**Background**

Staff in schools, laboratories and small offices spend much of the day carrying files from room to room. We want to sell them, from a catalogue, an indoor delivery robot: a self-driving cabinet that takes documents to a named person and opens only for that person. It shares corridors with people, and nobody on site is a technician. We expect to sell 200 a year. It is a middle-priced product: cost matters, but not ahead of safety or easy repair.

**Goals**

- Carry 20 kg on three levels, at most 10 kg on any one. Each level takes two lever arch files of 285 x 318 x 65 mm, lying flat.
- Keep the levels between 400 and 1,000 mm above the floor.
- Cruise at 0.8 m/s, with 1 m/s as the limit.
- Work eight hours of rounds on a charge, and recharge within eight hours, by itself at a dock or from a cord.
- Identify the recipient by card or code, and show messages to a standing user.
- Stay locked without power, with a release by hand for staff.

**Constraints**

- At most 450 mm wide, 700 mm long and 1,400 mm high; at most 75 kg empty.
- Turn round on the spot in a 900 mm corridor, and be unloaded there.
- Climb 5 degree ramps and cross 10 mm door sills from rest.
- See table legs and feet, not only walls.
- An emergency stop that needs no software. From cruising speed, loaded, it stops within 300 mm on a level floor; without power it holds on the ramp.
- When dead, one person can roll it away with 50 N or less.
- No live charging contacts away from the dock.
- Dry indoor use, IP20.
- Battery, drives and sensors are replaced on site without taking the cabinet off.

# The design

**What the brief asks of the machine**

My first estimate is 60 kg empty, but the pieces add up to 67, so I calculate with 67 kg, and 87 kg loaded. A 5 degree ramp pulls with 87 × 9.81 × sin 5° = 74 N. The hard cases are the ramp's foot, the 10 mm sill and a tall body on a narrow track.

**Six wheels that all stay on a straight ramp**

1. *Drive wheels at mid-length.* The body is 400 wide and 580 long, with the head 25 further forward. Turning about its middle it sweeps 2 × √(200² + 315²) = 746 mm. With the drive axle 215 mm ahead of the middle, the rear corner would sweep 2 × √(200² + 505²) = 1,086 mm, too much for the corridor. So two driven wheels stand in the middle and a castor near each corner.

2. *Rockers instead of a rigid base.* Driving forward, the front castors touch 187 mm ahead of the drive wheels and the rear ones 243 behind. On a rigid base the drive wheels would hang 187 × tan 5° × 243/430 = 9 mm above the ramp's foot. Sprung drive wheels would reach the floor, but their grip would hardly grow with the payload. Instead, each side has a rocker with the drive wheel and the front castor, pivoted 90 mm ahead of the drive axle; the rear castors are fixed to the bottom plate. The ramp takes about 3.7 of the 5 degrees of droop. On a twisted floor a rear castor can still lift, since the body rests on two pivots and two castors; how far it then rocks has to be worked out. Loaded, I estimate 341 N on the drive wheels, 263 on the front castors and 248 on the rear.

3. *One shaft for both rockers.* It is hardened, 20 mm thick, and held by two milled blocks. The wheels stand outboard of the rocker, so the shaft bends at the block's face: (170 × 66 + 132 × 75) / 785 mm³ = 27 MPa. Flanged composite bushes need no grease. Rubber rings end the travel.

4. *Hub motors.* Each 170 mm wheel gives 8 N m rated and 16 peak. The ramp takes 74.4 × 0.085 / 2 = 3.2 N m each. The sill takes an estimated 208 N, or 8.8 N m each, for a moment. At 675 degrees a second they reach 1 m/s. A gearmotor beside each wheel would add a gearbox and a separate wheel bearing, and would have only 54 mm of height between tray and bottom plate.

**Stopping without software, rolling without power**

5. *A spring-applied brake of 5 N m in each hub.* Both pull with 10 / 0.085 = 118 N, more than the ramp's 74. They stop the loaded robot in 87 × 0.8² / (2 × 118) = 0.24 m. The stop button drops the motor driver's contactor and the brakes' supply directly.

6. *A quarter-turn handle on the back* winds two cables on a 25 mm drum: π × 25 / 4 = 19.6 mm, which swings each 45 mm brake lever by 25 degrees. Its contact also cuts the run supply, so the robot can't drive with its brakes lifted. A handle that stayed turned would let it roll away on a ramp, so a spring turns this one back when released.

**Seeing feet under a tall cabinet**

7. *Lidar in a slot of the base, 223 to 277 mm high.* On the roof it would look over every desk. The walls behind it run back at 45 degrees; their blunt tip leaves 260 degrees of view. Two sonars watch the rest in reverse, and a depth camera looks ahead.

**A locked cabinet that opens in a corridor**

8. *Two door leaves on the long side.* A single 480 mm leaf would stand 464 out, and with the body fill 864 of the 900 mm. Two leaves stand 223 out. Each opens 110 degrees, and a slotted stay holds it by friction.

9. *Two solenoid latches for each leaf*, above and below at the meeting stile, so that neither corner can be prised open. They lock without power. Cables lead to two knobs behind the rear panel, in a steel box that no wire reaches through the vents.

10. *A separate aluminium liner* carries the load. Its floor is at 468 mm and its shelves at 636 and 897. The lowest level is 158 mm high under the shelf's lip; two files need 130. The shelves span 479 mm between the liner's side walls. In 2 mm sheet, without counting the lips, 10 kg spread over one gives 98 × 479 / 8 / 249 mm³ = 24 MPa, and files in its middle a third more; the sheet yields at about 160. The liner stands on standoffs in two welded steel sills.

**Power and data**

11. *A 48 V, 17.5 Ah pack.* Rounds take an estimated 83 W: 0.9 × 840 / 83 = 9.1 hours. At 3 A it fills in about six. Diodes keep the rear contact bars dead off the dock.

12. *Bought computer, driver, converter and router; three boards made for this robot.* Motor leads hang in loops that follow the rockers. The main loom rises through the deck and up the hollow front wall. The antenna stands on the roof under an acetal post, because steel would shield it.

**Making 200 a year**

- Covers, cabinet and doors: DC01 sheet, mostly 1 mm, laser-cut, bent, welded and powder-coated. Moulds would not pay at this volume. Bends need reliefs, and threads are masked.
- Bottom plate: 4 mm S235, laser-cut, then tapped and reamed. Middle plate and deck: 5052.
- Rocker bodies, axle caps and pivot blocks: milled 6061. Posts: turned hexagon bar.
- Door pulls: printed PA12, for their undercut. Panes: routed polycarbonate.
- Bought: motors, castors, bushes, hinges, latches, brake handle, sensors, screen and battery.

**Assembly and service**

1. Fix the shaft and its blocks to the bottom plate; slide a rocker on each end.
2. Add battery guard, posts, castors and the middle plate with its electronics.
3. Fit the motors from below, join their plugs in view, then close guards and tray. Add deck and battery.
4. Fit out the coated cabinet, bolt it to the deck from below, then add liner and doors.
5. Slide the base cover on from the front, raise the sensors into it, screw them up together with the lid under them, and close the rear panel.

The battery comes out at the rear, once the panel and the battery stop are off. A motor comes out below, after tray, guard and axle cap. Lidar and camera come down on one bracket, after their lid.

**Check against the brief**

- Size: met; about 402 wide over the screw heads, 622 long from nose to contact bars, 1,264 high.
- Turning in 900 mm: met, with 746. Unloading there: met only with the robot across the corridor. Parked along one wall, it leaves 500 mm before the doors. An open leaf takes 223 of them, and a file 285, which leaves 215 for the person behind it; in mid-corridor there are only 250. So it identifies the recipient first, because its head will then face a wall, turns in mid-corridor until its doors face along the corridor, where its length leaves 900 - 622 = 278 mm, and only then unlocks; nobody can pass meanwhile, which the buyer has yet to allow.
- Mass: 67 kg by adding the pieces; to be weighed. The changes below may add 75 - 67 = 8 kg, ballast included.
- Payload, files and level heights: met by the sizes above; shocks over sills to be tested.
- Speed: met, 0.8 and 1 m/s.
- Ramp: met on torque, travel and holding.
- 10 mm sill from rest: to be tested. It asks for a friction of about 0.54, which a dusty polished floor may not give. Tyres with more grip, or larger wheels and castors, have to be worked out.
- Eight hours: 9.1 on estimated rounds with a new pack, to be tested; at a constant 120 W it would be 6.3. A pack that has lost an eighth of its capacity must be replaced. Recharging: about six hours with the electronics off, to be tested. Left on, they draw 56 / 48 = 1.2 A, and 17.5 / 1.8 = 9.7 hours would miss: they must be switched off meanwhile, or the charging current raised.
- Emergency stop without software: met. Stopping distance: 0.24 m on the level by calculation, to be tested. That leaves 0.064 / 0.8 = 0.08 s for the brakes to close, or 0.05 s with 8 kg more, which the motor's maker must confirm. Down the ramp the brakes alone need about 0.64 m. There the controller holds it to half speed, 0.4 m/s: 0.64 / 4 = 0.16 m, to be tested with worn brakes, since a tenth less torque makes it 0.22.
- Locking and release by hand: met, but staff must first unscrew the rear panel. All three levels share one compartment, so a recipient could also reach what is meant for others on the same round. The controller therefore accepts only one recipient for each load, with more trips.
- Identification and messages: met, with a reader and a touchscreen on the head.
- Rolling when dead: about 20 N estimated, to be tested with one hand holding the brake handle turned.
- Dead contacts: met.
- View of feet and legs: missed beside and behind, to be tested ahead. The lidar sees table legs and shins over 260 degrees, but a foot lies below its plane and is seen only ahead, by the camera. Behind, the robot relies on the sonars. Low short-range sensors must cover the sides and back, above all as it turns beside a recipient; their number, places and reach have to be worked out.
- IP20: missed underneath. The sensors' window in the bottom plate would stand open by 54 mm behind their bracket, so a steel lid on the bracket's screws closes it to 5. But the front castors move in notches that leave gaps of 16 mm and more, and the standard allows 12.5. The 4 mm vents meet it. No wet floors. The drive wheels' wells, too, let a 12.5 mm ball past the tyres' shoulders. A rubber gaiter must close each notch, and a steel wheel arch each well; the gaiter's folds and fixing, over the castor's 24 mm of travel, and the arch's clearance in the 7 mm between wheel and rocker have to be worked out.
- Service on site: met with the cabinet in place, but for motors and front sensors the robot must be raised or laid down. A low padded stand must be sold with it, onto which two people tilt the emptied robot; at 67 kg it is too heavy for them to lift.
- Cost: not costed; prices for 200 a year have to be gathered before release.

The main weakness is sideways. The wheels of one side lift at about 67 × 9.81 × 0.148 = 97 N m, or 80 N at the roof, and somewhat less with the castors turned inward. A child could pull it over, so safety among people is missed here. Body and track must grow by 46 mm, to the width limit: 67 × 9.81 × 0.171 = 112 N m, with 772 mm for turning. That shifts rockers, lidar slot, doors and leads, whose new places have to be worked out. Tipping tests must settle the ballast, or whether the buyer must allow more width.

The model below does not yet have the wider body and track, the low sensors, the gaiters, the wheel arches, the stand or the controller's rules for ramps, unloading, recipients and charging; they all hold up its release.

design.py (build123d, millimetres) builds the pieces and their assembly, and ends with product, the parts list, where each made piece names the folder of its shop programs. Its other words: bodies: what moves as one, the first standing still; joins: how the copies of a body hold; joints: a tree, each at 0 in the pose drawn; stops: copies that meet at the end of a range; loops: pins that close a linkage; couples: gears, screws, belts and cables; followers: pushed along until they touch; rolls: how it runs on the floor; cables: drawn only; order: each copy with the way it comes from, and how far; show: about six seconds of the product at work; along: threaded on before the wire is fixed; carries: the load of its use; yearly: how many are made in a year; spec: the ratings, loads, sizes and flows of such a product; drives: what moves each axis; tools: tool points with their payload. Part 1 of 4:

FILE: design.py
"""Indoor cabinet delivery robot. The front faces -y, the doors are on its right, at -x, the origin is on the floor between the drive wheels.

Panels and plates that exist once are drawn about that origin; all other pieces about their own."""

import math

from build123d import *


# Body
WIDTH, LENGTH, HEIGHT = 400, 580, 1210
SIDE, END = WIDTH / 2, LENGTH / 2
UNDERSIDE, DECK_TOP, SEAM = 110, 385, 1.5
SKIN, FRAME = 1, 1.5  # sheet of the covers; sheet of frames and brackets
CORNER, BUMPER_CORNER = 6, 20  # outside radii
RETURN = 30  # the cabinet's door side wraps this far round the back
REAR_SEAM, REAR_GAP = 276, 0.5  # the service panel wraps round both rear corners of the base
SEAM_STRIP, SEAM_STRIP_Z, COVER_STRIP, COVER_STRIP_LAP = (30, 735), 455, (22, 257), 7  # backing of the seams
ROOF_FLANGE, ROOF_FLANGE_Y = 15, (-250, 275)
CUT_EDGE_R = 0.3  # cut edges of sheet metal are brushed round in the flat, and drawn square
RELIEF = 1  # beside a bend that ends inside the blank
SQUEEZED = 0.7  # of its free thickness, for all foam

# Lidar slot and camera window
SLOT_LOW, SLOT_HIGH, SLOT_END, SLOT_TIP = 223, 277, -30, -186
SLOT_LAP = 6  # floor and ceiling run on behind the slot's wall
SLOT_HOLE, SLOT_HOLE_X, SLOT_HOLE_Z = 3, 26, 234
LIDAR_Y, LIDAR_HOLE = -222, 66
LIDAR_BASE, LIDAR_HEAD = (62, 36), (43, 46)  # diameter, height
LIDAR_SPINDLE = (12, 20)
EYE, EYE_Z = (88, 33), 142.5
EYE_LAP, EYE_T = 6, 2

# Head
CHIN_Z, NOSE_Y, NOSE_Z, BROW_Y = 1020, -315, 1090, -270
GLASS, GLASS_R, GLASS_T = (210, 116), 9, 1.2
SCREEN = (185, 104, 22)  # case of a 7 inch display: module 165 x 100
SCREEN_SCREWS, CLAMP_LENGTH, GASKET_T = (160, 60), 80, 2
SPEAKER_X, GRILLE_HOLE, GRILLE_PITCH, GRILLE_RINGS = 154, 2.5, 4.6, 5
SPEAKER, SPEAKER_DEPTH, SPEAKER_STUDS, SPEAKER_RING, EAR_T = 52, 32, 42, 70, 3
READER_WINDOW, READER_UP = (60, 46), 2
READER, READER_STUDS, READER_FRAME = (64, 50, 24), 78, (116, 62)
POST_D, POST_H, POST_Y = 76, 54, -84
POST_BORE, POST_ROOF, POST_PCD, POST_THREAD = 56, 4, 66, 10

# Doors
DOOR_Y, OPENING, SILL_Z, LINTEL_Z = 23, 486, 450, 1154
DOOR_GAP, MEETING_GAP = 2.5, 3
HEEL_GAP = 3  # the heel passes its jamb by 2
DOOR_T, DOOR_HEEL, DOOR_LIP, DOOR_LIP_Y = 18, 12, 10, (40, 200)  # flanges
WINDOW, WINDOW_R, STILE, RAIL_Z, RAIL = (164, 309), 14, 38.5, 797, 20
PANE_T, PANE_LAP, PANE_MARGIN, PANE_HOLE = 3, 5, (24, 240), 5.5
STRIP_DEPTH, STRIP_FOOT = 11, 6.5
GLAZING_Y, GLAZING_PITCH = 16, 81
PULL, PULL_R, PULL_Y, PULL_Z = (18, 51), 6, 22, 1078.5
PULL_DEPTH, PULL_WALL, PULL_HOOK, PULL_PLAY = 15, 1.5, 8, 0.4
STILE_HOLE, STILE_HOLE_IN, STILE_HOLE_Z = 4, 15, 1015
PIVOT_IN, PIVOT_BACK, DOOR_SWING = 6, 10, 110  # from the door's face and from its edge
HINGE_Z, HINGE_SCREW_X, HINGE_SCREWS, HINGE_PLATE, HINGE_ROOM = 1105, -166, 30, (22, 44, 3), 3
HINGE_ARM, HINGE_LUG, HINGE_PLAY = 12, (10, 6), 0.1  # the arm's height; width and height of the leaf's two lugs
JAMB_T, STIFFENER_T, STIFFENER, STIFFENER_IN = 2, 2.5, (29, 694), 17  # jambs and door stiffeners take the hinges
JAMB_DEPTH, SILL_DEPTH, LINTEL_DEPTH, FRAME_FLANGE = 44, 50, 85, 18
SILL_T, DOOR_SILL_T = 2.5, 2  # the sills carry the liner and its load
LATCH_X, LATCH_Y, LATCH_T, LATCH_SCREWS, LATCH_SINK = -162, 20, 15, ((2, 43), (34, -4)), 2.5  # from the striker's cross bar
STRIKER_T, STRIKER_FOOT, STRIKER_H, STRIKER_WINDOW, STRIKER_BAR = 2, (18, 17), 10, (14, 5), 4
FOAM, FOAM_LENGTH, FOAM_Y, FOAM_Z = (6, 6), 90, 125, 458  # a stop strip for each door
STAY_X, STAY_Y, STAY_POST_X, STAY_W, STAY_T, STAY_PLAY = -190, 110, -160, 15, 2, 0.3
STAY_BORE, STAY_FLANGE, STAY_FLANGE_T, STAY_WASHER = 4.2, 14, 4.2, (12, 4.3, 1)
STAY_PAD, STAY_SPRING = (12, 7.2, 0.8), (12, 7.2, 0.8)  # 35 N on two faces hold the open door with 0.8 N m
STAY_BUSH = (7, STAY_T + STAY_PAD[2] + STAY_SPRING[2])
RELEASES, RELEASE_KNOB, RELEASE_SLEEVE, RELEASE_HOLE = ((-35, 272), (-65, 272)), (16, 10), 14, 20
RELEASE_GUARD, RELEASE_GUARD_FLANGE, RELEASE_GUARD_SCREWS = (84, 30, 42), 20, 104  # inside

# Liner
SHELF_Z = (636, 897)
LINER_BACK, LINER_PLAY = 197, 2.5
LINER_SCREW_X, LINER_SCREWS = (-160, 182), 450  # in the liner's corners, close to its walls and to the jambs
SHELF_T, SHELF_LIP, SHELF_TAB = 2, 10, 16
FLOOR_STANDOFF, FLOOR_STANDOFF_HOLE, APRON, APRON_NOTCH = (7.1, 18), 5, 15, 144  # the floor stands over the lower latches
DRIVER_HOLE = 10  # over the screws of the liner and of the lower latches
HATCH, HATCH_Z, HATCH_LAP = (200, 150), 990, 14
CEILING_Z, TOP_HATCH, TOP_HATCH_X, TOP_HATCH_LAP, TOP_HATCH_SCREWS = 1128, (200, 250), -66, 6, (168, 264)
LIGHT, LIGHT_X, LIGHT_LEAD_DROP, LIGHT_WAY = (17, 400, 7), 60, 30, (14, 11)
FILE, THIN_FILE, FILE_X, FILE_Y, PAPER = (285, 318, 65), 50, -150, 31, (210, 297, 68)

# Running gear
WHEEL_D, WHEEL_W, WHEEL_X, RIM_D = 170, 50, 148, 132
AXLE_Z = WHEEL_D / 2
AXLE_D, AXLE_FLATS, AXLE_END, AXLE_PLAY = 16, 14, 80, 0.1
CASTOR_X, CASTOR_Y, CASTOR_D, CASTOR_W, CASTOR_TRAIL, CASTOR_HOOD = 157, 215, 75, 28, 28, 31
GUARD_X, GUARD_Y, TRAY_Z = 190, 98, 56
TAG_READER, TAG_Y, TAG_PLATE, TAG_PLATE_Z = (90, 50, 12), -80, (68, 50, 2), 37
TAG_SCREWS, TAG_LEAD, TAG_HOLE = 60, 10, 16

# Suspension
# On each side a rocker carries the drive wheel and the front castor, and the rear castors are fixed, so every wheel takes its share of the payload.
# Empty, the drive wheels press with 274 N and the castors with 201 in front and 181 behind; with 20 kg on the shelves, 341, 263 and 248.
# The brakes pull with 118 N. A castor of the empty robot lifts at 200 N forward and 140 in reverse, and at 95 N m sideways; a 10 mm sill asks for a friction of 0.54.
SHAFT_D, SHAFT_Y, SHAFT_Z, SHAFT_PLAY, SHAFT_WASHER = 20, -90, 156, 0.2, (30, 6.4, 1.5)
SHAFT_SEAT = SHAFT_D + 0.02  # the top of H7, for retaining compound
BUSH_D, BUSH_L, BUSH_FLANGE, BUSH_WALL = 23, 16.5, 30, 1.5  # flanged composite bush, from its data sheet
DROOP, BUMP = 5, 6  # degrees, as the drive wheel sinks by 8 and rises by 9.5; the foot and the crest of a 5 degree ramp each take 3.7
BLOCK, BLOCK_Y, BLOCK_SCREW_Y, BLOCK_DOWEL_Y = (20, 64), -78, (-88, -56), -72
CARRIER_X, CARRIER_T, CARRIER_FILLET, BEAM_H, BEAM_FRONT = 100, 32, 7, 36, -146
TAIL_END, TAIL_Z, TAIL_H = 68, 134.5, 16
CAP, CAP_SCREWS, CAP_GAP, CAP_THREAD = (CARRIER_T, 50, 12), (16, 28), 0.3, 12
ARM_T, ARM_BOSS, ARM_ROOT, ARM_SCREWS, ARM_SCREW_Y, SPACER_D = 8, 18, -100, (18, 26), -124, 32
STOP_RING, STOP_RING_Y = (28, 12.5, 5), (-160, 50)  # under the arm, and under the tail
DOWEL, DOWEL_SLIP, DOWEL_ROOM = (5, 8), 0.02, 0.2  # play in a reamed hole; in a drilled one
LEAD_IN, END_THREAD = 0.5, 20  # chamfer on bores and ends; depth of the M6 threads

# Brake release
LEVER_R, LEVER_SWING, LEVER_CABLE_HOLE = 45, 25, 4.5  # the lever on each motor; its cable's sheath ends on the carrier
SHEATH_SEAT, BRAKE_WIRE, BRAKE_WIRE_HOLE = 15, 1.5, 2.5  # the sheath's ferrule bears on the floor of its seat, and only the wire goes on
HANDLE_Z, HANDLE_SWING, HANDLE, HANDLE_SPINDLE = 1100, 90, (70, 14, 7.5), 10
HANDLE_DRUM, HANDLE_CABLES = (25, 10), 5  # a quarter turn winds up 19.6, as much as each lever needs; pitch of the cables
HANDLE_PLATE, HANDLE_CASE, HANDLE_SCREWS = (64, 64, 7), (40, 40, 20), 52  # with its handle it stands 15 out of the back

# Chassis
PLATE_Z, PLATE_T, PLATE_IN, WHEEL_WELL, CASTOR_NOTCH = 112, 4, 2, (180, 190), 47  # the well's outer edge and length; room round a front castor
TRAY_X, TRAY_SCREW_X, CAP_NOTCH = 117.5, 100, (44, 58)
GUARD_FLANGE, GUARD_SCREW_X, GUARD_SCREW_Y = 20, (132, 168), 109
BRACKET, BRACKET_Y, BRACKET_SCREW_X = (24, 30, 25), 140, 185  # the brackets pass wheels and castor nuts as the cover slides on from the front
PILLAR_FLATS, PILLAR_SPIGOT, PILLAR_SEAT = 17, (9, 2.5), 9.2
FRONT_PILLAR, SIDE_PILLARS, SHORT_PILLAR = (70, -128), ((180, 175), (180, 268)), (100, 268)
MIDDLE_Z, MIDDLE_T, MIDDLE_X, MIDDLE_FRONT, MIDDLE_REAR, MIDDLE_CUT = 211, 3, 165, -100, 281, 48
DECK_T, DECK_WINDOW, DECK_WINDOW_Y, LOOM_Y, LOOM_HOLE = 4, (200, 150), (0, 180), -236, 30
DUCT, DUCT_WALL, DUCT_X, DUCT_Z = (25, 25, 480), 1.2, 165, 510
WAYS = {"right motor": (-105, 86), "left motor": (105, 86), "battery": (0, 245)}
WAY, TAG_WAY, SMALL_WAY, BRAKE_WAY = (32, 25), (0, -65), (20, 15), (14, 11)  # hole and bore of grommets that pass their leads' plugs
FLOOR_FLANGE, FLOOR_WINDOW, FLOOR_BOLTS = 15, (240, 516), (360, 222)
BATTERY, BATTERY_Y, BATTERY_PAD, BATTERY_PLAY, BATTERY_HEADROOM = (120, 260, 76), 80, (90, 16, 4), 0.5, 1.5
BATTERY_STOP, BATTERY_STOP_SCREWS = (100, 27, 22), (35, 229)
COVER_LENGTH, COVER_FLANGE, COVER_TAB, COVER_SCREWS = 180, 20, (100, 20), (144, 150)
CAMERA, CAMERA_Y, CAMERA_SCREWS, LIDAR_SCREWS = (90, 25, 25), -259, 45, 40
MAST_WIDTH, MAST_FOOT, MAST_TAB, MAST_SCREWS, MAST_WINDOW, MAST_WINDOW_Y = 110, 22, 100, (136, 40), (116, 146), -204
CAMERA_PLUG, CAMERA_NOTCH, LIDAR_PLUGS, LIDAR_PEGS = (22, 12, 7), (90, 27), (30, 25, 12), (3, 40)  # pegs: diameter and pitch
SENSOR_LID, SENSOR_LID_AT = (176, 146), (8, -209)  # it covers window and notch, and ends just ahead of the front posts' screws
P_CLIP_X, P_CLIP_Y, MOTOR_PLUG, MOTOR_PLUG_X = 70, 83, (14, 40), 30
LEAD_CLIP, LEAD_CLIP_BORE, LEAD_CLIP_T, LEAD_CLIP_Y = (14, 12), 7, 1.2, -127  # foot, and height of the bore

# Nylon P-clip, from its data sheet
P_CLIP_NYLON_D = 7  # diameter of the cable or bundle that it holds
P_CLIP_NYLON_W = 10  # width of the band
P_CLIP_NYLON_T = 1.2  # thickness of the band
P_CLIP_NYLON_BEND = 1  # inner radius of the upper leg's bend
P_CLIP_NYLON_HOLE = 4.4  # screw hole
P_CLIP_NYLON_HX = 11.5  # from the cable's axis to the screw
P_CLIP_NYLON_END = 16.5  # from the cable's axis to the legs' end
P_CLIP_LEGS = 2 * P_CLIP_NYLON_T + 0.2

# Rear
PANEL_BRACKET, PANEL_BRACKET_AT, PANEL_BRACKET_SCREWS, PANEL_SCREW_UP = (26, 40, 25), (135, 273), 22, 16
REAR_SENSOR, REAR_SENSOR_Z, SONAR_X = (18, 24), 245, 135  # M18 x 1 barrels
VENT, VENT_PITCH, UPPER_VENT_Z = (40, 4), 10, 300
DOCK_Z, INSULATOR, INSULATOR_SCREWS, DOCK_WINDOW = 175, (130, 64, 10), (116, 50), (90, 50)
BAR, BAR_PITCH, BAR_SEAT, BAR_SCREWS, BAR_THREAD, BAR_CHAMFER = (100, 12, 12), 30, 5, 70, 6.5, 1
SLEEVE, SLEEVE_HOLE = (6, 4.3, 5), 6.2
ROCKER, ROCKER_AT, SOCKET_AT, SOCKET_PINS = (19.2, 13), (140, 320), (95, 320), ((-3.5, 0), (0, 3.5), (3.5, 0))
STOP_Z, STOP_HOLE, STOP_TRAVEL, STOP_NECK, STOP_BLOCKS = 1172, 22.3, 5, 13, 34  # IEC 60947-5-1, 22 mm panel hole
STOP_POCKET = (90, 56, 24)  # the button's head stands 15 out of the back, and 2 short of the contact bars

# Electronics. Bought units: size of the case, place on the middle plate, pitch of the screws in its flanges, sockets on top.
DRIVER = dict(size=(97, 126, 31), at=(0, -10), screws=(80, 138), sockets={"right": (-30, 30), "left": (30, 30), "power": (20, -10), "can": (-20, -10), "stop": (0, 50)})
COMPUTER = dict(size=(104, 120, 46), at=(-110, 185), screws=(75, 132), sockets={"control": (0, 20), "lidar": (30, -52), "camera": (0, -52), "router": (-30, -52)})
CONVERTER = dict(size=(50, 84, 32), at=(137, 10), screws=(0, 96), sockets={"in": (8, 30), "out": (-8, -20)})
ROUTER = dict(size=(50, 84, 24), at=(-137, 10), screws=(0, 96), sockets={"computer": (-10, 34), "power": (12, 34), "screen": (-10, -10), "antenna": (10, -34)})
CONTACTOR = dict(size=(40, 40, 42), at=(52, 112), screws=(0, 52), sockets={"in": (0, 11), "out": (0, -11), "coil": (13, 0)})
PLUG, UNIT_FLANGE = (14, 12, 8), (12, 2)
SCREEN_SOCKETS = {"right": -56, "board": -28, "reader": 0, "lan": 28, "left": 56}
SCREEN_SOCKET_Y = -10
# Boards that the maker builds: size, place, and where each connector stands.
BOARD_T, BOARD_R, BOARD_INSET, STANDOFF = 1.6, 3, 5, 12
POWER_BOARD = dict(size=(130, 100), at=(95, 200), sockets={"battery": (-44, 38), "driver": (-44, -38), "dock": (10, 42), "socket": (27, 42), "switch": (45, 42), "converter": (46, -42), "stop": (24, -42), "control": (-1, -42), "contactor": (-10, -30), "brakes": (34, -30)})
CONTROL_BOARD = dict(size=(70, 100), at=(-15, 165), sockets={"supply": (14, 42), "computer": (-12, 42), "router": (-28, 24), "lidar": (-28, 8), "cabinet": (-28, -16), "tag": (-12, -43), "can": (12, -43), "power": (29, -14), "rear": (-28, -32.5)})
CABINET_BOARD = dict(size=(120, 70), at=(0, HATCH_Z), sockets={"base": (-5, -27), "screen": (6, 28), "front latch": (-30, 28), "rear latch": (-14, 28), "front lower latch": (-42, -28), "rear lower latch": (-26, -28), "light 1": (28, -28), "light 2": (42, -28), "light 3": (42, 28)})

# Fasteners
CLEAR = {3: 3.4, 4: 4.5, 5: 5.5, 6: 6.6, 10: 10.5, 12: 13}
PITCH = {3: 0.5, 4: 0.7, 5: 0.8, 6: 1, 10: 1.5, 12: 1.75}
BUTTON_HEAD = {3: (5.7, 1.65, 2), 4: (7.6, 2.2, 2.5), 5: (9.5, 2.75, 3), 6: (10.5, 3.3, 4)}  # ISO 7380: diameter, height, key
CLINCH = {3: (4.2, 6.3, 1.5), 4: (5.4, 7.9, 2), 6: (8.7, 11, 4)}  # hole, body, height
SUNK_HEAD, HEAD_HOLE, SETTING_HOLE = 11.2, 12, 5.5  # ISO 10642 M5; room for an M6 head; for an M4 screw into a weldment

# Sizes that follow
PLATE_TOP, DECK_Z, COVER_TOP = PLATE_Z + PLATE_T, DECK_TOP - DECK_T, DECK_TOP - SEAM
TRAY_FLOOR, MIDDLE_TOP = TRAY_Z + FRAME, MIDDLE_Z + MIDDLE_T
PAD_Z, BEAM_Z, BEAM_TOP = AXLE_Z - AXLE_FLATS / 2 + CAP_GAP, SHAFT_Z - BEAM_H / 2, SHAFT_Z + BEAM_H / 2
ARM_Z, SPACER_H = BEAM_Z - ARM_T, BEAM_Z - ARM_T - PLATE_Z
BLOCK_FACE, SHAFT_END = (CARRIER_X + s * (CARRIER_T / 2 + BUSH_WALL + SHAFT_PLAY) for s in (-1, 1))
BLOCK_X, BLOCK_H = BLOCK_FACE - BLOCK[0] / 2, MIDDLE_Z - PLATE_TOP
LEVER_Y = -round(LEVER_R * math.cos(math.radians(LEVER_SWING / 2)))
PILLAR_LENGTH, SHORT_PILLAR_LENGTH = DECK_Z - PLATE_TOP, MIDDLE_Z - PLATE_TOP
COVER_Z, BATTERY_STOP_Y = PLATE_TOP + BATTERY[2] + BATTERY_HEADROOM, BATTERY_Y + BATTERY[1] / 2 + SQUEEZED * BATTERY_PAD[2]
LIDAR_Z = SLOT_LOW - LIDAR_BASE[1]
MAST_REAR = 2 * LIDAR_Y - CAMERA_Y
FRONT_JAMB, REAR_JAMB, DOOR_MID = DOOR_Y - OPENING / 2, DOOR_Y + OPENING / 2, (SILL_Z + LINTEL_Z) / 2
DOOR_EDGE, DOOR_H = OPENING / 2 - HEEL_GAP, LINTEL_Z - SILL_Z - 2 * DOOR_GAP
PIVOT_X, PIVOT_Y = PIVOT_IN - SIDE, DOOR_EDGE - PIVOT_BACK
HINGE_LEVELS = (2 * DOOR_MID - HINGE_Z, HINGE_Z)
FRAME_LENGTH, DOOR_TOP, LINTEL_TOP = OPENING + 2 * FRAME_FLANGE, LINTEL_Z - DOOR_GAP, LINTEL_Z + FRAME
STAY_Z, LATCH_Z, LOWER_LATCH_Z = LINTEL_Z - STAY_FLANGE_T - STAY_BUSH[1], LINTEL_Z - LATCH_T / 2, SILL_Z + LATCH_T / 2
SILL_UNDERSIDE = SILL_Z - DOOR_SILL_T
LINER_Z = SILL_UNDERSIDE + FLOOR_STANDOFF[1]
RELEASE_GUARD_AT = ((RELEASES[0][0] + RELEASES[1][0]) / 2, END - SKIN - REAR_GAP - RELEASE_GUARD[1] / 2)
LINER_FRONT, LINER_SIDE, LINER_TOP = DOOR_T + SQUEEZED * FOAM[0] - SIDE, FRONT_JAMB + LINER_PLAY, CEILING_Z + SHELF_LIP
SHELF = (LINER_BACK - SKIN - LINER_FRONT, OPENING - 2 * (LINER_PLAY + SKIN))
SHELF_X = LINER_FRONT + SHELF[0] / 2
LIT_LEVELS = (*SHELF_Z, CEILING_Z + SHELF_T)
HATCH_SCREWS = (HATCH[0] + HATCH_LAP, HATCH[1] + HATCH_LAP)

X, Y, Z = Vector(1, 0, 0), Vector(0, 1, 0), Vector(0, 0, 1)
ABOVE, BELOW = (Align.CENTER, Align.CENTER, Align.MIN), (Align.CENTER, Align.CENTER, Align.MAX)
SIDES = (-1, 1)


def grid(across, along, x=0, y=0):
    """The corners of a rectangle about x, y; two points if one side is 0."""
    return sorted({(x + i * across / 2, y + k * along / 2) for i in SIDES for k in SIDES})


def both_sides(*points):
    return [(s * x, y) for x, y in points for s in SIDES]


def facet(low, high):
    """The plane on a face of the head, from its lower to its upper edge (y, z); its normal points out."""
    a, b = Vector(0, *low), Vector(0, *high)
    return Plane((a + b) / 2, x_dir=X, z_dir=X.cross(b - a))


SCREEN_FACE = facet((NOSE_Y, NOSE_Z), (BROW_Y, HEIGHT))
SCREEN_PLANE = SCREEN_FACE.offset(SQUEEZED * GASKET_T)
READER_FACE = facet((-END, CHIN_Z), (NOSE_Y, NOSE_Z))
FRONT_FACE, DOOR_FACE, REAR_FACE = Plane.XZ.offset(END), Plane.YZ.offset(-SIDE), Plane.XZ.offset(-END)

# Hole patterns that two pieces share
CASTORS = grid(2 * CASTOR_X, 2 * CASTOR_Y)
FRONT_CASTORS, REAR_CASTORS = CASTORS[::2], CASTORS[1::2]
PILLARS = both_sides(FRONT_PILLAR, *SIDE_PILLARS)
GUARD_HOLES = [(x, y) for at in GUARD_SCREW_X for x, y in grid(2 * at, 2 * GUARD_SCREW_Y)]
COVER_HOLES = grid(*COVER_SCREWS, y=BATTERY_Y)
MAST_HOLES = grid(*MAST_SCREWS, y=LIDAR_Y)
BATTERY_STOP_HOLES = both_sides(BATTERY_STOP_SCREWS)
P_CLIP_HOLES = both_sides((P_CLIP_X, P_CLIP_Y - P_CLIP_NYLON_HX))
BRACKET_HOLES = grid(2 * BRACKET_SCREW_X, 2 * BRACKET_Y)
BLOCK_HOLES, BLOCK_DOWEL_HOLES = both_sides(*[(BLOCK_X, y) for y in BLOCK_SCREW_Y]), both_sides((BLOCK_X, BLOCK_DOWEL_Y))
ARM_HOLES, ARM_DOWEL_HOLES = grid(*ARM_SCREWS, y=ARM_SCREW_Y), grid(0, ARM_SCREWS[1], y=ARM_SCREW_Y)
ARM_PILOT, ARM_CLOCK = ARM_DOWEL_HOLES  # the front dowel locates the arm; the rear one only clocks it, and has room for the scatter of their distance
TRAY_HOLES, MAST_DOWEL_HOLES = grid(2 * TRAY_SCREW_X, 2 * GUARD_SCREW_Y), grid(MAST_SCREWS[0], 0, y=LIDAR_Y)
PLATE_THREADS = GUARD_HOLES + TRAY_HOLES + P_CLIP_HOLES + COVER_HOLES + MAST_HOLES
BRAKE_WAYS, HANDLE_HOLES = both_sides((CARRIER_X, LEVER_Y)), grid(HANDLE_SCREWS, HANDLE_SCREWS, y=HANDLE_Z)
RELEASE_GUARD_HOLES = grid(RELEASE_GUARD_SCREWS, 0, *RELEASE_GUARD_AT)
UNIT_HOLES = [p for unit in (DRIVER, COMPUTER, CONVERTER, ROUTER, CONTACTOR) for p in grid(*unit["screws"], *unit["at"])]
FLOOR_HOLES = [(s * FLOOR_BOLTS[0] / 2, k * FLOOR_BOLTS[1]) for s in SIDES for k in (-1, 0, 1)]
PANEL_HOLES = [(s * PANEL_BRACKET_AT[0], z) for z in (PLATE_TOP + PANEL_SCREW_UP, DECK_Z - PANEL_SCREW_UP) for s in SIDES]
PANEL_BRACKET_HOLES = [p for x, y in both_sides(PANEL_BRACKET_AT) for p in grid(PANEL_BRACKET_SCREWS, 0, x, y)]
SONARS, DOCK_RECEIVER = both_sides((SONAR_X, REAR_SENSOR_Z)), (0, REAR_SENSOR_Z)
POST_HOLES = [(POST_PCD / 2 * math.cos(a), POST_PCD / 2 * math.sin(a)) for a in map(math.radians, (90, 210, 330))]
LATCH_HOLES = [(LATCH_X + x, DOOR_Y + s * (LATCH_Y + y)) for s in SIDES for x, y in LATCH_SCREWS]
STAY_STUDS, STAY_POSTS = (grid(0, 2 * STAY_Y, x, DOOR_Y) for x in (STAY_X, STAY_POST_X))
LINER_HOLES, TOP_HATCH_HOLES = [hole for x in LINER_SCREW_X for hole in grid(0, LINER_SCREWS, x, DOOR_Y)], grid(*TOP_HATCH_SCREWS, TOP_HATCH_X, DOOR_Y)
FLOOR_STANDOFFS = [(x, y) for x, y in LINER_HOLES if x < 0] + [(LINER_SCREW_X[0], DOOR_Y)]  # in the door's sill; the floor only rests on the last
HINGE_HOLES = [p for z in HINGE_LEVELS for p in grid(0, HINGE_SCREWS, HINGE_SCREW_X, z)]


def board_holes(board, x=0, y=0):
    return grid(board["size"][0] - 2 * BOARD_INSET, board["size"][1] - 2 * BOARD_INSET, x, y)


STANDOFF_HOLES = board_holes(POWER_BOARD, *POWER_BOARD["at"]) + board_holes(CONTROL_BOARD, *CONTROL_BOARD["at"])


def bent(points, t, radius=None):
    """Section of a bent sheet: the points run along one face, and the metal lies to their left. The inside radius is t, or as given for each bend."""
    points = [Vector(p) for p in points]
    ways = [(b - a).normalized() for a, b in zip(points, points[1:])]
    lefts = [Z.cross(way) for way in ways]
    mitres = [lefts[0], *((a + b) / (1 + a.dot(b)) for a, b in zip(lefts, lefts[1:])), lefts[-1]]
    behind = [p + m * t for p, m in zip(points, mitres)]
    with BuildSketch() as section:
        Polygon(*points, *reversed(behind), align=None)
        for k, r in enumerate(radius or [t] * (len(points) - 2), 1):
            inner, outer = (behind[k], points[k]) if ways[k - 1].cross(ways[k]).Z > 0 else (points[k], behind[k])
            fillet(section.vertices().sort_by_distance(inner)[0], r)
            fillet(section.vertices().sort_by_distance(outer)[0], r + t)
    return section.sketch


def wall(points, *corners):
    """Plan of an outer wall, anticlockwise, with the outside radius of each corner."""
    return bent(points, SKIN, [r - SKIN for r in corners])


def holes(points, d):
    with BuildSketch() as pattern:
        with Locations(*points):
            Circle(d / 2)
    return pattern.sketch


DOOR_SIDE = [(RETURN - SIDE, END), (-SIDE, END)]
BASE_DOOR_SIDE = (-SIDE, REAR_SEAM - REAR_GAP)
ROUND_THE_FRONT = [(-SIDE, -END), (SIDE, -END), (SIDE, SLOT_END)]


# ---------------------------------------------------------------- base covers


def make_base_cover():
    """The door side, with an arm above and below the slot that wraps round the front."""
    with BuildPart() as cover:
        with BuildSketch(Plane.XY.offset(UNDERSIDE)):
            add(wall([BASE_DOOR_SIDE, *ROUND_THE_FRONT], BUMPER_CORNER, BUMPER_CORNER))
        extrude(amount=SLOT_LOW - UNDERSIDE)
        with BuildSketch(Plane.XY.offset(SLOT_LOW)):
            add(wall([BASE_DOOR_SIDE, (-SIDE, SLOT_END)]))
        extrude(amount=SLOT_HIGH - SLOT_LOW)
        with BuildSketch(Plane.XY.offset(SLOT_HIGH)):
            add(wall([BASE_DOOR_SIDE, *ROUND_THE_FRONT], CORNER, CORNER))
        extrude(amount=COVER_TOP - SLOT_HIGH)
        with BuildSketch(FRONT_FACE):
            with Locations((0, EYE_Z)):
                Rectangle(*EYE)
        extrude(amount=SKIN, both=True, mode=Mode.SUBTRACT)
    return cover.part


def make_base_side():
    with BuildPart() as side:
        with BuildSketch(Plane.XY.offset(UNDERSIDE)):
            add(wall([(SIDE, SLOT_END), (SIDE, REAR_SEAM - REAR_GAP)]))
        extrude(amount=COVER_TOP - UNDERSIDE)
    return side.part


def backing_strip(width, length):
    with BuildPart() as strip:
        with BuildSketch():
            RectangleRounded(width, length, 2)
        extrude(amount=SKIN)
    return strip.part


def make_cover_strip():
    """Spot-welded inside the rear end of each side; the service panel closes over it."""
    return backing_strip(*COVER_STRIP)


def make_seam_strip():
    """Spot-welded behind each upright seam of the cabinet."""
    return backing_strip(*SEAM_STRIP)


def slot_wall_line(back=0):
    """The wall behind the lidar runs out at 45 degrees; its corners leave a field of 260."""
    x, tip = SIDE - SKIN, SIDE - SKIN - (SLOT_END - SLOT_TIP)
    return [(-x, SLOT_END + back), (-tip, SLOT_TIP + back), (tip, SLOT_TIP + back), (x, SLOT_END + back)]


def slot_outline(corner):
    with BuildSketch() as outline:
        Polygon((SKIN - SIDE, SKIN - END), (SIDE - SKIN, SKIN - END), *reversed(slot_wall_line(SLOT_LAP)), align=None)
        fillet(outline.vertices().group_by(Axis.Y)[0], corner - SKIN)
    return outline.sketch


def make_slot_floor():
    with BuildPart() as floor:
        with BuildSketch(Plane.XY.offset(SLOT_LOW - SKIN)):
            add(slot_outline(BUMPER_CORNER))
            add(holes([(0, LIDAR_Y)], LIDAR_HOLE), mode=Mode.SUBTRACT)
        extrude(amount=SKIN)
    return floor.part


def make_slot_ceiling():
    with BuildPart() as ceiling:
        with BuildSketch(Plane.XY.offset(SLOT_HIGH)):
            add(slot_outline(CORNER))
        extrude(amount=SKIN)
    return ceiling.part


def make_slot_wall():
    with BuildPart() as slot:
        with BuildSketch(Plane.XY.offset(SLOT_LOW)):
            add(wall(slot_wall_line(), CORNER, CORNER))
        extrude(amount=SLOT_HIGH - SLOT_LOW)
        with BuildSketch(Plane.XZ.offset(-SLOT_TIP)):
            add(holes(both_sides((SLOT_HOLE_X, SLOT_HOLE_Z)), SLOT_HOLE))
        extrude(amount=-SKIN, mode=Mode.SUBTRACT)
    return slot.part


def make_cover_bracket():
    """Origin: the screw, on the bottom plate."""
    back = SIDE - SKIN - BRACKET_SCREW_X
    with BuildPart() as bracket:
        with BuildSketch(Plane.XZ):
            add(bent([(back - BRACKET[0], 0), (back, 0), (back, BRACKET[2])], FRAME))
        extrude(amount=BRACKET[1] / 2, both=True)
        Hole(CLINCH[4][0] / 2)
    return bracket.part


def make_panel_bracket():
    """Origin: between its screws, on the bottom plate or under the deck."""
    back = END - SKIN - PANEL_BRACKET_AT[1]
    with BuildPart() as bracket:
        with BuildSketch(Plane.YZ):
            add(bent([(back - PANEL_BRACKET[0], 0), (back, 0), (back, PANEL_BRACKET[2])], FRAME))
        extrude(amount=PANEL_BRACKET[1] / 2, both=True)
        with Locations(*grid(PANEL_BRACKET_SCREWS, 0), Location((0, back, PANEL_SCREW_UP), (90, 0, 0))):
            Hole(CLINCH[4][0] / 2)
    return bracket.part


def make_camera_window():
    with BuildPart() as window:
        with BuildSketch():
            RectangleRounded(EYE[0] + 2 * EYE_LAP, EYE[1] + 2 * EYE_LAP, 3)
        extrude(amount=EYE_T)
    return window.part


def vents(x, z, count):
    with BuildSketch() as slots:
        with Locations((x, z)):
            with GridLocations(VENT_PITCH, 0, count, 1):
                SlotOverall(*VENT, rotation=90)
    return slots.sketch


def make_service_panel():
    with BuildPart() as panel:
        with BuildSketch(Plane.XY.offset(UNDERSIDE)):
            add(wall([(SIDE, REAR_SEAM), (SIDE, END), (-SIDE, END), (-SIDE, REAR_SEAM)], CORNER, CORNER))
        extrude(amount=COVER_TOP - UNDERSIDE)
        with BuildSketch(REAR_FACE):
            with Locations((0, DOCK_Z)):
                RectangleRounded(*DOCK_WINDOW, 5)
            with Locations(ROCKER_AT):
                Rectangle(*ROCKER)
            add(holes([SOCKET_AT], 16.2))  # GX16 socket
            add(holes([*SONARS, DOCK_RECEIVER], REAR_SENSOR[0] + 0.2))
            add(holes(PANEL_HOLES, SETTING_HOLE))
            add(holes(grid(*INSULATOR_SCREWS, y=DOCK_Z), CLEAR[4]))
            for x, z, count in ((-120, DOCK_Z, 7), (120, DOCK_Z, 7), (-70, UPPER_VENT_Z, 17)):
                add(vents(x, z, count))
        extrude(amount=SKIN, mode=Mode.SUBTRACT)
    return panel.part


def make_release_guard():
    """It hangs under the deck, round both release knobs, and shuts them off from the vents; the service panel closes its open end."""
    x, y, top = RELEASE_GUARD[0] / 2, RELEASE_GUARD[1] / 2, RELEASE_GUARD[2]
    with BuildPart() as guard:
        with BuildSketch(Plane.XZ):
            add(bent([(-x - RELEASE_GUARD_FLANGE, 0), (-x, 0), (-x, top), (x, top), (x, 0), (x + RELEASE_GUARD_FLANGE, 0)], SKIN))
        extrude(amount=y, both=True)
        with BuildSketch(Plane.YZ):
            add(bent([(-y - SKIN, REAR_GAP), (-y - SKIN, top), (0, top)], SKIN))
        extrude(amount=x - SKIN, both=True)
        with Locations(*grid(RELEASE_GUARD_SCREWS, 0)):
            Hole(CLINCH[4][0] / 2)
    return guard.part


def make_insulator():
    with BuildPart() as insulator:
        with BuildSketch():
            RectangleRounded(*INSULATOR[:2], 6)
        extrude(amount=INSULATOR[2])
        with BuildSketch(Plane.XY.offset(INSULATOR[2])):
            with Locations(*grid(0, BAR_PITCH)):
                SlotOverall(BAR[0] + 0.2, BAR[1] + 0.2)
        extrude(amount=-BAR_SEAT, mode=Mode.SUBTRACT)
        with Locations(*grid(BAR_SCREWS, BAR_PITCH)):
            Hole(SLEEVE_HOLE / 2)
        with Locations(*grid(*INSULATOR_SCREWS)):
            Hole(4 / 2)
    return insulator.part


def make_contact_bar():
    with BuildPart() as bar:
        with BuildSketch():
            SlotOverall(*BAR[:2])
        extrude(amount=BAR[2])
        chamfer(bar.edges().group_by(Axis.Z)[-1], BAR_CHAMFER)
        with Locations(*grid(BAR_SCREWS, 0)):
            Cylinder(4 / 2, BAR_THREAD, align=ABOVE, mode=Mode.SUBTRACT)
            Cylinder((4 - PITCH[4]) / 2, BAR_THREAD + 3 * PITCH[4], align=ABOVE, mode=Mode.SUBTRACT)
    return bar.part


# ---------------------------------------------------------------- chassis


def side_openings():
    """On each side a well for wheel and carrier, with a tongue for the stop under the tail, and a notch in which the front castor rises."""
    with BuildSketch() as openings:
        with Locations((BLOCK_FACE, 0)):
            RectangleRounded(WHEEL_WELL[0] - BLOCK_FACE, WHEEL_WELL[1], 6, align=(Align.MIN, Align.CENTER))
        with Locations((CARRIER_X + CARRIER_T / 2, STOP_RING_Y[1])):
            RectangleRounded(2 * CARRIER_T, CARRIER_T, 6, align=(Align.MAX, Align.CENTER), mode=Mode.SUBTRACT)
        fillet(openings.vertices().filter_by(lambda v: abs(v.X - BLOCK_FACE) < 0.01 and abs(v.Y - STOP_RING_Y[1]) < CARRIER_T), 3)
        with Locations((CASTOR_X - CASTOR_NOTCH, -CASTOR_Y)):
            RectangleRounded(3 * CASTOR_NOTCH, 2 * CASTOR_NOTCH, 20, align=(Align.MIN, Align.CENTER))
        mirror(about=Plane.YZ)
    return openings.sketch


def make_bottom_plate():
    with BuildPart() as plate:
        with BuildSketch(Plane.XY.offset(PLATE_Z)) as outline:
            Rectangle(WIDTH - 2 * PLATE_IN, LENGTH - 2 * PLATE_IN)
            fillet(outline.vertices().group_by(Axis.Y)[0], BUMPER_CORNER - PLATE_IN)
            fillet(outline.vertices().group_by(Axis.Y)[-1], CORNER - PLATE_IN)
            add(side_openings(), mode=Mode.SUBTRACT)
            with Locations((0, MAST_WINDOW_Y)):  # lidar and camera go in and out from below, with their plugs on
                RectangleRounded(*MAST_WINDOW, 3, mode=Mode.SUBTRACT)
            with Locations((0, MAST_WINDOW_Y - MAST_WINDOW[1] / 2)):
                RectangleRounded(*CAMERA_NOTCH, 3, align=Align.MIN, mode=Mode.SUBTRACT)
            for points, d in (
                (REAR_CASTORS, CLEAR[12]), (PILLARS + both_sides(SHORT_PILLAR), PILLAR_SEAT), (BLOCK_HOLES, CLEAR[6]), (BRACKET_HOLES, SETTING_HOLE), ([TAG_WAY], SMALL_WAY[0]),
                (BATTERY_STOP_HOLES + PANEL_BRACKET_HOLES, CLEAR[4]), (PLATE_THREADS, 4), (BLOCK_DOWEL_HOLES + MAST_DOWEL_HOLES, DOWEL[0]),
            ):
                add(holes(points, d), mode=Mode.SUBTRACT)
        extrude(amount=PLATE_T)
    return plate.part


def make_drive_tray():
    """The cover under the motors' plugs. It carries only the tag reader, goes on last, and comes off downward."""
    rim, out = PLATE_Z - FRAME, GUARD_Y + GUARD_FLANGE
    with BuildPart() as tray:
        with BuildSketch(Plane.YZ):
            add(bent([(-out, rim), (-GUARD_Y, rim), (-GUARD_Y, TRAY_Z), (GUARD_Y, TRAY_Z), (GUARD_Y, rim), (out, rim)], FRAME))
        extrude(amount=TRAY_X, both=True)
        with BuildSketch():
            add(holes(TRAY_HOLES + grid(TAG_SCREWS, 0, y=TAG_Y), CLEAR[4]))
            add(holes([(0, TAG_Y + TAG_LEAD)], TAG_HOLE))
            with Locations(*grid(2 * CARRIER_X, 0)):  # the axle caps dip into them
                RectangleRounded(*CAP_NOTCH, 3)
        extrude(amount=PLATE_Z, mode=Mode.SUBTRACT)
    return tray.part


def make_wheel_guard():
    inner, rim = TRAY_X + 0.5, PLATE_Z - FRAME
    with BuildPart() as guard:
        with BuildSketch(Plane.YZ.offset(inner)):
            add(bent([(-GUARD_Y - GUARD_FLANGE, rim), (-GUARD_Y, rim), (-GUARD_Y, TRAY_Z)], FRAME))
            mirror(about=Plane.YZ)
        extrude(amount=GUARD_X - inner - 2 * FRAME - RELIEF)
        with BuildSketch(Plane.XY.offset(TRAY_Z)):
            add(bent([(inner, -GUARD_Y), (GUARD_X, -GUARD_Y), (GUARD_X, GUARD_Y), (inner, GUARD_Y)], FRAME))
        extrude(amount=rim - FRAME - TRAY_Z)
        with Locations(*[(x, y, PLATE_Z) for x, y in GUARD_HOLES if x > 0]):
            Hole(CLEAR[4] / 2)
    return guard.part


def make_middle_plate():
    with BuildPart() as plate:
        with BuildSketch(Plane.XY.offset(MIDDLE_Z)) as outline:
            with Locations((0, MIDDLE_FRONT)):
                Rectangle(2 * MIDDLE_X, MIDDLE_REAR - MIDDLE_FRONT, align=(Align.CENTER, Align.MIN))
            chamfer(outline.vertices().group_by(Axis.Y)[0], MIDDLE_CUT)
            fillet(outline.vertices(), 5)
            for points, d in ((BLOCK_HOLES, CLEAR[5]), (both_sides(SHORT_PILLAR), CLEAR[6]), (UNIT_HOLES, CLINCH[4][0]), (STANDOFF_HOLES, CLINCH[3][0]), (WAYS.values(), WAY[0]), (BRAKE_WAYS, BRAKE_WAY[0])):
                add(holes(points, d), mode=Mode.SUBTRACT)
        extrude(amount=MIDDLE_T)
    return plate.part


def make_deck():
    with BuildPart() as deck:
        with BuildSketch(Plane.XY.offset(DECK_Z)):
            RectangleRounded(WIDTH - 2 * PLATE_IN, LENGTH - 2 * PLATE_IN, CORNER - PLATE_IN)
            with Locations(*[(0, y) for y in DECK_WINDOW_Y]):  # warm air rises behind the liner to the upper vents
                RectangleRounded(*DECK_WINDOW, 15, mode=Mode.SUBTRACT)
            for points, d in ((PILLARS + FLOOR_HOLES, CLEAR[6]), (PANEL_BRACKET_HOLES + RELEASE_GUARD_HOLES, CLEAR[4]), (RELEASES, RELEASE_HOLE), ([(0, LOOM_Y)], LOOM_HOLE)):
                add(holes(points, d), mode=Mode.SUBTRACT)
        extrude(amount=DECK_T)
    return deck.part


def pillar(length):
    """Hexagon bar, which a spanner holds, with a spigot below and an M6 thread in each end."""
    with BuildPart() as bar:
        with BuildSketch():
            RegularPolygon(PILLAR_FLATS / 2, 6, major_radius=False)
        extrude(amount=length)
        Cylinder(PILLAR_SPIGOT[0] / 2, PILLAR_SPIGOT[1], align=BELOW)
        chamfer(bar.edges().group_by(Axis.Z)[0], LEAD_IN)
        with Locations(Plane.XY.offset(length), Plane.YX.offset(PILLAR_SPIGOT[1])):
            Hole(6 / 2, END_THREAD)
            Hole((6 - PITCH[6]) / 2, END_THREAD + 3 * PITCH[6])
    return bar.part


def make_deck_post():
    return pillar(PILLAR_LENGTH)


def make_short_post():
    return pillar(SHORT_PILLAR_LENGTH)


def make_battery_guard():
    """A tunnel with a tab at its front end; the pack slides in from the rear."""
    x, y, top = BATTERY[0] / 2 + BATTERY_PLAY, BATTERY[1] / 2, COVER_Z - PLATE_TOP
    with BuildPart() as guard:
        with BuildSketch(Plane.XZ):
            add(bent([(-x - COVER_FLANGE, 0), (-x, 0), (-x, top), (x, top), (x, 0), (x + COVER_FLANGE, 0)], FRAME))
        extrude(amount=COVER_LENGTH / 2, both=True)
        with BuildSketch(Plane.YZ):
            add(bent([(-y, top - COVER_TAB[1]), (-y, top), (0, top)], FRAME))
        extrude(amount=COVER_TAB[0] / 2, both=True)
        with Locations(*grid(*COVER_SCREWS)):
            Hole(CLEAR[4] / 2)
    return guard.part


def make_battery_stop():
    """Its pad presses the pack against the guard's tab."""
    width, foot, height = BATTERY_STOP
    with BuildPart() as stop:
        with BuildSketch(Plane.YZ):
            add(bent([(BATTERY_STOP_Y, height), (BATTERY_STOP_Y, 0), (BATTERY_STOP_Y + foot, 0)], FRAME))
        extrude(amount=width / 2, both=True)
        with Locations(*BATTERY_STOP_HOLES):
            Hole(CLINCH[4][0] / 2)
    return stop.part


def make_battery_pad():
    with BuildPart() as pad:
        with BuildSketch():
            RectangleRounded(*BATTERY_PAD[:2], 3)
        extrude(amount=BATTERY_PAD[2])
    return pad.part


def make_sensor_lid():
    """Closes the window under the sensors. It lies under the feet of their bracket, on the same screws."""
    with BuildPart() as lid:
        with BuildSketch(Plane.XY.offset(PLATE_Z - 2 * FRAME)):
            with Locations(SENSOR_LID_AT):
                RectangleRounded(*SENSOR_LID, 5)
            add(holes(MAST_HOLES, CLEAR[4]), mode=Mode.SUBTRACT)
            add(holes(MAST_DOWEL_HOLES, DOWEL[0] + 5 * DOWEL_ROOM), mode=Mode.SUBTRACT)
        extrude(amount=FRAME)
    return lid.part


def make_sensor_bracket():
    """Carries the lidar on top and the depth camera on its front tab; its feet lie under the bottom plate."""
    x, top, front = MAST_WIDTH / 2, LIDAR_Z, CAMERA_Y + 2 * FRAME + RELIEF
    with BuildPart() as bracket:
        with BuildSketch(Plane.XZ.offset(-MAST_REAR)):
            add(bent([(x + MAST_FOOT, PLATE_Z), (x, PLATE_Z), (x, top), (-x, top), (-x, PLATE_Z), (-x - MAST_FOOT, PLATE_Z)], FRAME))
        extrude(amount=MAST_REAR - front)
        with BuildSketch(Plane.YZ):
            add(bent([(LIDAR_Y, top), (CAMERA_Y, top), (CAMERA_Y, EYE_Z - CAMERA[1] / 2)], FRAME))
        extrude(amount=MAST_TAB / 2, both=True)
        with BuildSketch():
            add(holes(MAST_HOLES, CLEAR[4]))
            add(holes(grid(LIDAR_SCREWS, 0, y=LIDAR_Y), CLEAR[3]))
            add(holes(grid(0, LIDAR_PEGS[1], y=LIDAR_Y), LIDAR_PEGS[0] + 0.2))
            add(holes(MAST_DOWEL_HOLES, DOWEL[0] + DOWEL_ROOM))
        extrude(amount=top, mode=Mode.SUBTRACT)
        with BuildSketch(Plane.XZ.offset(-CAMERA_Y)):
            add(holes(grid(CAMERA_SCREWS, 0, y=EYE_Z), CLEAR[3]))
        extrude(amount=-FRAME, mode=Mode.SUBTRACT)
    return bracket.part


# ---------------------------------------------------------------- suspension


def make_pivot_shaft():
    """Hardened shaft h6, with an M6 thread in each end of its soft core. It runs across the robot and carries both rockers."""
    with BuildPart() as rod:
        Cylinder(SHAFT_D / 2, 2 * SHAFT_END, align=ABOVE)
        chamfer(rod.edges().filter_by(GeomType.CIRCLE), LEAD_IN)
        with Locations(Plane.XY.offset(2 * SHAFT_END), Plane.YX):
            Hole(6 / 2, END_THREAD)
            Hole((6 - PITCH[6]) / 2, END_THREAD + 3 * PITCH[6])
    return rod.part

def make_pivot_block():
    """It holds the shaft, and stands between bottom plate and middle plate. Origin: in its middle plane, on the floor under the wheels' axis."""
    with BuildPart() as block:
        with BuildSketch(Plane.YZ):
            with Locations((BLOCK_Y, PLATE_TOP)):
                RectangleRounded(BLOCK[1], BLOCK_H, 2, align=(Align.CENTER, Align.MIN))
            add(holes([(SHAFT_Y, SHAFT_Z)], SHAFT_SEAT), mode=Mode.SUBTRACT)
        extrude(amount=BLOCK[0] / 2, both=True)
        chamfer(block.edges().filter_by(GeomType.CIRCLE).filter_by(lambda e: e.is_closed), LEAD_IN)
        with Locations(*[Location((0, y, PLATE_TOP), (180, 0, 0)) for y in BLOCK_SCREW_Y]):
            Hole(6 / 2, END_THREAD)
            Hole((6 - PITCH[6]) / 2, END_THREAD + 3 * PITCH[6])
        with Locations(Location((0, BLOCK_DOWEL_Y, PLATE_TOP), (180, 0, 0))):
            Hole((DOWEL[0] + DOWEL_SLIP) / 2, DOWEL[1])
        with Locations(*[(0, y, MIDDLE_Z) for y in BLOCK_SCREW_Y]):
            Hole(5 / 2, CAP_THREAD)
            Hole((5 - PITCH[5]) / 2, CAP_THREAD + 3 * PITCH[5])
    return block.part


def carrier_outline():
    """A beam on the shaft, a leg down to the axle, and a tail over the rear stop."""
    leg = CAP[1] / 2
    with BuildSketch() as outline:
        Polygon(
            (BEAM_FRONT, BEAM_Z), (-leg, BEAM_Z), (-leg, PAD_Z), (leg, PAD_Z), (leg, TAIL_Z), (TAIL_END, TAIL_Z),
            (TAIL_END, TAIL_Z + TAIL_H), (0, BEAM_TOP), (BEAM_FRONT, BEAM_TOP), align=None,
        )
        fillet(outline.vertices().filter_by(lambda v: v.Y > PAD_Z + 1 and (abs(v.X) < leg + 1 or v.Y > BEAM_Z + 1)), CARRIER_FILLET)
    return outline.sketch


def make_wheel_carrier():
    """The rocker's body, the same on both sides. Origin: in its middle plane, on the floor under the axle."""
    with BuildPart() as carrier:
        with BuildSketch(Plane.YZ):
            add(carrier_outline())
            add(holes([(SHAFT_Y, SHAFT_Z)], BUSH_D), mode=Mode.SUBTRACT)
        extrude(amount=CARRIER_T / 2, both=True)
        chamfer(carrier.edges().filter_by(GeomType.CIRCLE).filter_by(lambda e: e.is_closed), BUSH_WALL)
        with Locations((0, 0, AXLE_Z)):
            Box(CARRIER_T, AXLE_D + AXLE_PLAY, AXLE_FLATS, mode=Mode.SUBTRACT)  # takes the flats of the 16 mm axle
        with Locations(*[Location((x, y, PAD_Z), (180, 0, 0)) for x, y in grid(*CAP_SCREWS)]):
            Hole(5 / 2, CAP_THREAD)
            Hole((5 - PITCH[5]) / 2, CAP_THREAD + 3 * PITCH[5])
        with Locations(*[Location((x, y, BEAM_Z), (180, 0, 0)) for x, y in ARM_HOLES]):
            Hole(6 / 2, END_THREAD)
            Hole((6 - PITCH[6]) / 2, END_THREAD + 3 * PITCH[6])
        with Locations(*[Location((x, y, BEAM_Z), (180, 0, 0)) for x, y in ARM_DOWEL_HOLES]):
            Hole(DOWEL[0] / 2, DOWEL[1] / 2)
            Hole(DOWEL[0] / 2 - 0.1, DOWEL[1])
        with Locations((0, LEVER_Y, BEAM_TOP)):
            CounterBoreHole(BRAKE_WIRE_HOLE / 2, LEVER_CABLE_HOLE / 2, SHEATH_SEAT, BEAM_H)
    return carrier.part


def make_castor_arm():
    """Screwed under the carrier's beam, it reaches out to the front castor; for the other side it is turned over."""
    half, x, y = CARRIER_T / 2, CASTOR_X - CARRIER_X, -CASTOR_Y
    with BuildPart() as arm:
        with BuildSketch() as outline:
            Polygon(
                (half, ARM_ROOT), (-half, ARM_ROOT), (-half, STOP_RING_Y[0] - half), (x - ARM_BOSS / 2, y - ARM_BOSS),
                (x + ARM_BOSS, y - ARM_BOSS), (x + ARM_BOSS, y + ARM_BOSS / 2), align=None,
            )
            fillet(outline.vertices().filter_by(lambda v: v.Y < ARM_ROOT - 1), ARM_BOSS - 2)
            fillet(outline.vertices().group_by(Axis.Y)[-1], 3)
            for points, d in (([(x, y)], CLEAR[12]), (ARM_HOLES, CLEAR[6]), ([ARM_PILOT], DOWEL[0] + DOWEL_SLIP), ([ARM_CLOCK], DOWEL[0] + DOWEL_ROOM)):
                add(holes(points, d), mode=Mode.SUBTRACT)
        extrude(amount=ARM_T / 2, both=True)
    return arm.part


def make_axle_cap():
    with BuildPart() as cap:
        with BuildSketch():
            RectangleRounded(*CAP[:2], 3)
        extrude(amount=CAP[2])
        with Locations(*[(x, y, CAP[2]) for x, y in grid(*CAP_SCREWS)]):
            CounterSinkHole(CLEAR[5] / 2, SUNK_HEAD / 2, counter_sink_angle=90)
    return cap.part


def ring(outer, inner, height):
    with BuildPart() as part:
        Cylinder(outer / 2, height, align=ABOVE)
        Hole(inner / 2)
    return part.part


def make_castor_spacer():
    return ring(SPACER_D, CLEAR[12], SPACER_H)


def make_stop_ring():
    return ring(*STOP_RING)


def make_bush():
    """Its flange seats on z = 0; the bore is drawn as it is when pressed in."""
    with BuildPart() as bush:
        Cylinder(BUSH_D / 2, BUSH_L - BUSH_WALL, align=BELOW)
        Cylinder(BUSH_FLANGE / 2, BUSH_WALL, align=ABOVE)
        Hole(SHAFT_D / 2 + 0.025)
        fillet(bush.edges().filter_by(GeomType.CIRCLE).group_by(Axis.Z)[-1].sort_by(SortBy.RADIUS)[0], 0.9 * BUSH_WALL)
    return bush.part


# ---------------------------------------------------------------- hub motor, bought; its axis is z, which points out of the robot

MOTOR_BEARING, BEARING_Z = (17, 35, 10), 16  # two 6003-2RS
STATOR_D, STATOR_W, STATOR_SLOTS, MOTOR_BORE = 112, 20, 27, 120  # 15 pole pairs
TOOTH, COIL = (14, 5), (11, 2.6)  # length and width; length and build
STATOR_WEB, BRAKE, BRAKE_DISC, BRAKE_GAP = (-6, 4), (66, 22, 12.7), (66, 44, 4), 0.3  # the web: from, and thickness
AXLE_SHOULDER, LEVER_T, LEVER_SEAT = CARRIER_X + CARRIER_T / 2 - WHEEL_X, 3, 19  # the release lever turns in a groove of the collar


def make_motor_axle():
    end, shoulder = AXLE_END - WHEEL_X, AXLE_SHOULDER
    with BuildPart() as axle:
        with Locations((0, 0, end)):
            Cylinder(AXLE_D / 2, shoulder - end, align=ABOVE)
            Box(AXLE_D, AXLE_FLATS, shoulder - end, align=ABOVE, mode=Mode.INTERSECT)
        with Locations((0, 0, shoulder)):
            Cylinder(11, 6, align=ABOVE)
        with BuildSketch(Plane.XY.offset(shoulder + 1)):
            Circle(11)
            Circle(LEVER_SEAT / 2, mode=Mode.SUBTRACT)
        extrude(amount=LEVER_T + 0.2, mode=Mode.SUBTRACT)
        with Locations((0, 0, shoulder)):
            Cylinder(MOTOR_BEARING[0] / 2 - 0.02, BEARING_Z + MOTOR_BEARING[2] / 2 - shoulder, align=ABOVE)
        Cylinder(11, 2 * BEARING_Z - MOTOR_BEARING[2] - 0.2)
        with Locations((0, 0, end)):
            Cylinder(4, -end, align=ABOVE, mode=Mode.SUBTRACT)  # the leads' way
    return axle.part


def make_motor_stator():
    root = STATOR_D / 2 - TOOTH[0]
    with BuildPart() as stator:
        with BuildSketch():
            Circle(STATOR_D / 2)
            Circle(STATOR_D / 2 - 2, mode=Mode.SUBTRACT)
            with PolarLocations(STATOR_D / 2, STATOR_SLOTS, start_angle=180 / STATOR_SLOTS):
                Rectangle(6, 2.5, mode=Mode.SUBTRACT)
            with PolarLocations(root - 1, STATOR_SLOTS):
                Rectangle(*TOOTH, align=(Align.MIN, Align.CENTER))
            Circle(root)
            Circle(root - 8, mode=Mode.SUBTRACT)
        extrude(amount=STATOR_W / 2, both=True)
        with Locations((0, 0, STATOR_WEB[0])):
            Cylinder(root - 8, STATOR_WEB[1], align=ABOVE)
        Hole(11)
    return stator.part


def make_motor_windings():
    """A coil on each tooth, and the ring that connects them."""
    root = STATOR_D / 2 - TOOTH[0] + 0.3
    with BuildPart() as coil:
        with BuildSketch(Plane.YZ):
            RectangleRounded(TOOTH[1] + 2 * COIL[1] - 0.8, STATOR_W + 2 * COIL[1], 2)
            Rectangle(TOOTH[1], STATOR_W, mode=Mode.SUBTRACT)
        extrude(amount=COIL[0])
    with BuildPart() as windings:
        with PolarLocations(root, STATOR_SLOTS):
            add(coil.part)
        with BuildSketch(Plane.XY.offset(-STATOR_W / 2 - 1)):
            Circle(root + 5)
            Circle(root + 2, mode=Mode.SUBTRACT)
        extrude(amount=-3)
    return windings.part


def make_motor_encoder():
    """Board of the three Hall sensors and the 1024-line encoder."""
    return ring(64, 22, 1.6)


def make_motor_brake():
    return ring(*BRAKE)


def make_motor_brake_disc():
    return ring(*BRAKE_DISC)


def make_motor_brake_lever():
    """Its pin takes the cable. Turned against its spring, it lifts the brake's armature by a ball ramp inside the hub."""
    inner = AXLE_SHOULDER + 1.1
    with BuildPart() as lever:
        with BuildSketch(Plane.XY.offset(inner)):
            Circle(16)
            SlotCenterPoint((LEVER_R / 2, 0), (LEVER_R, 0), 12)
            Circle(LEVER_SEAT / 2 + 0.05, mode=Mode.SUBTRACT)
        extrude(amount=LEVER_T)
        with Locations((LEVER_R, 0, inner)):
            Cylinder(4, CARRIER_T / 2 + 6, align=BELOW)
    return lever.part


def make_motor_plug():
    """The motor's own short lead and the loom's lead meet in it, in the open, before the tray goes on."""
    with BuildPart() as plug:
        Cylinder(MOTOR_PLUG[0] / 2, MOTOR_PLUG[1])
        chamfer(plug.edges().filter_by(GeomType.CIRCLE), 2)
        Hole(P_CLIP_NYLON_D / 2)
    return plug.part


def make_motor_magnets():
    return ring(MOTOR_BORE, STATOR_D + 1.5, STATOR_W)


def make_motor_bearing():
    return ring(MOTOR_BEARING[1], MOTOR_BEARING[0], MOTOR_BEARING[2])
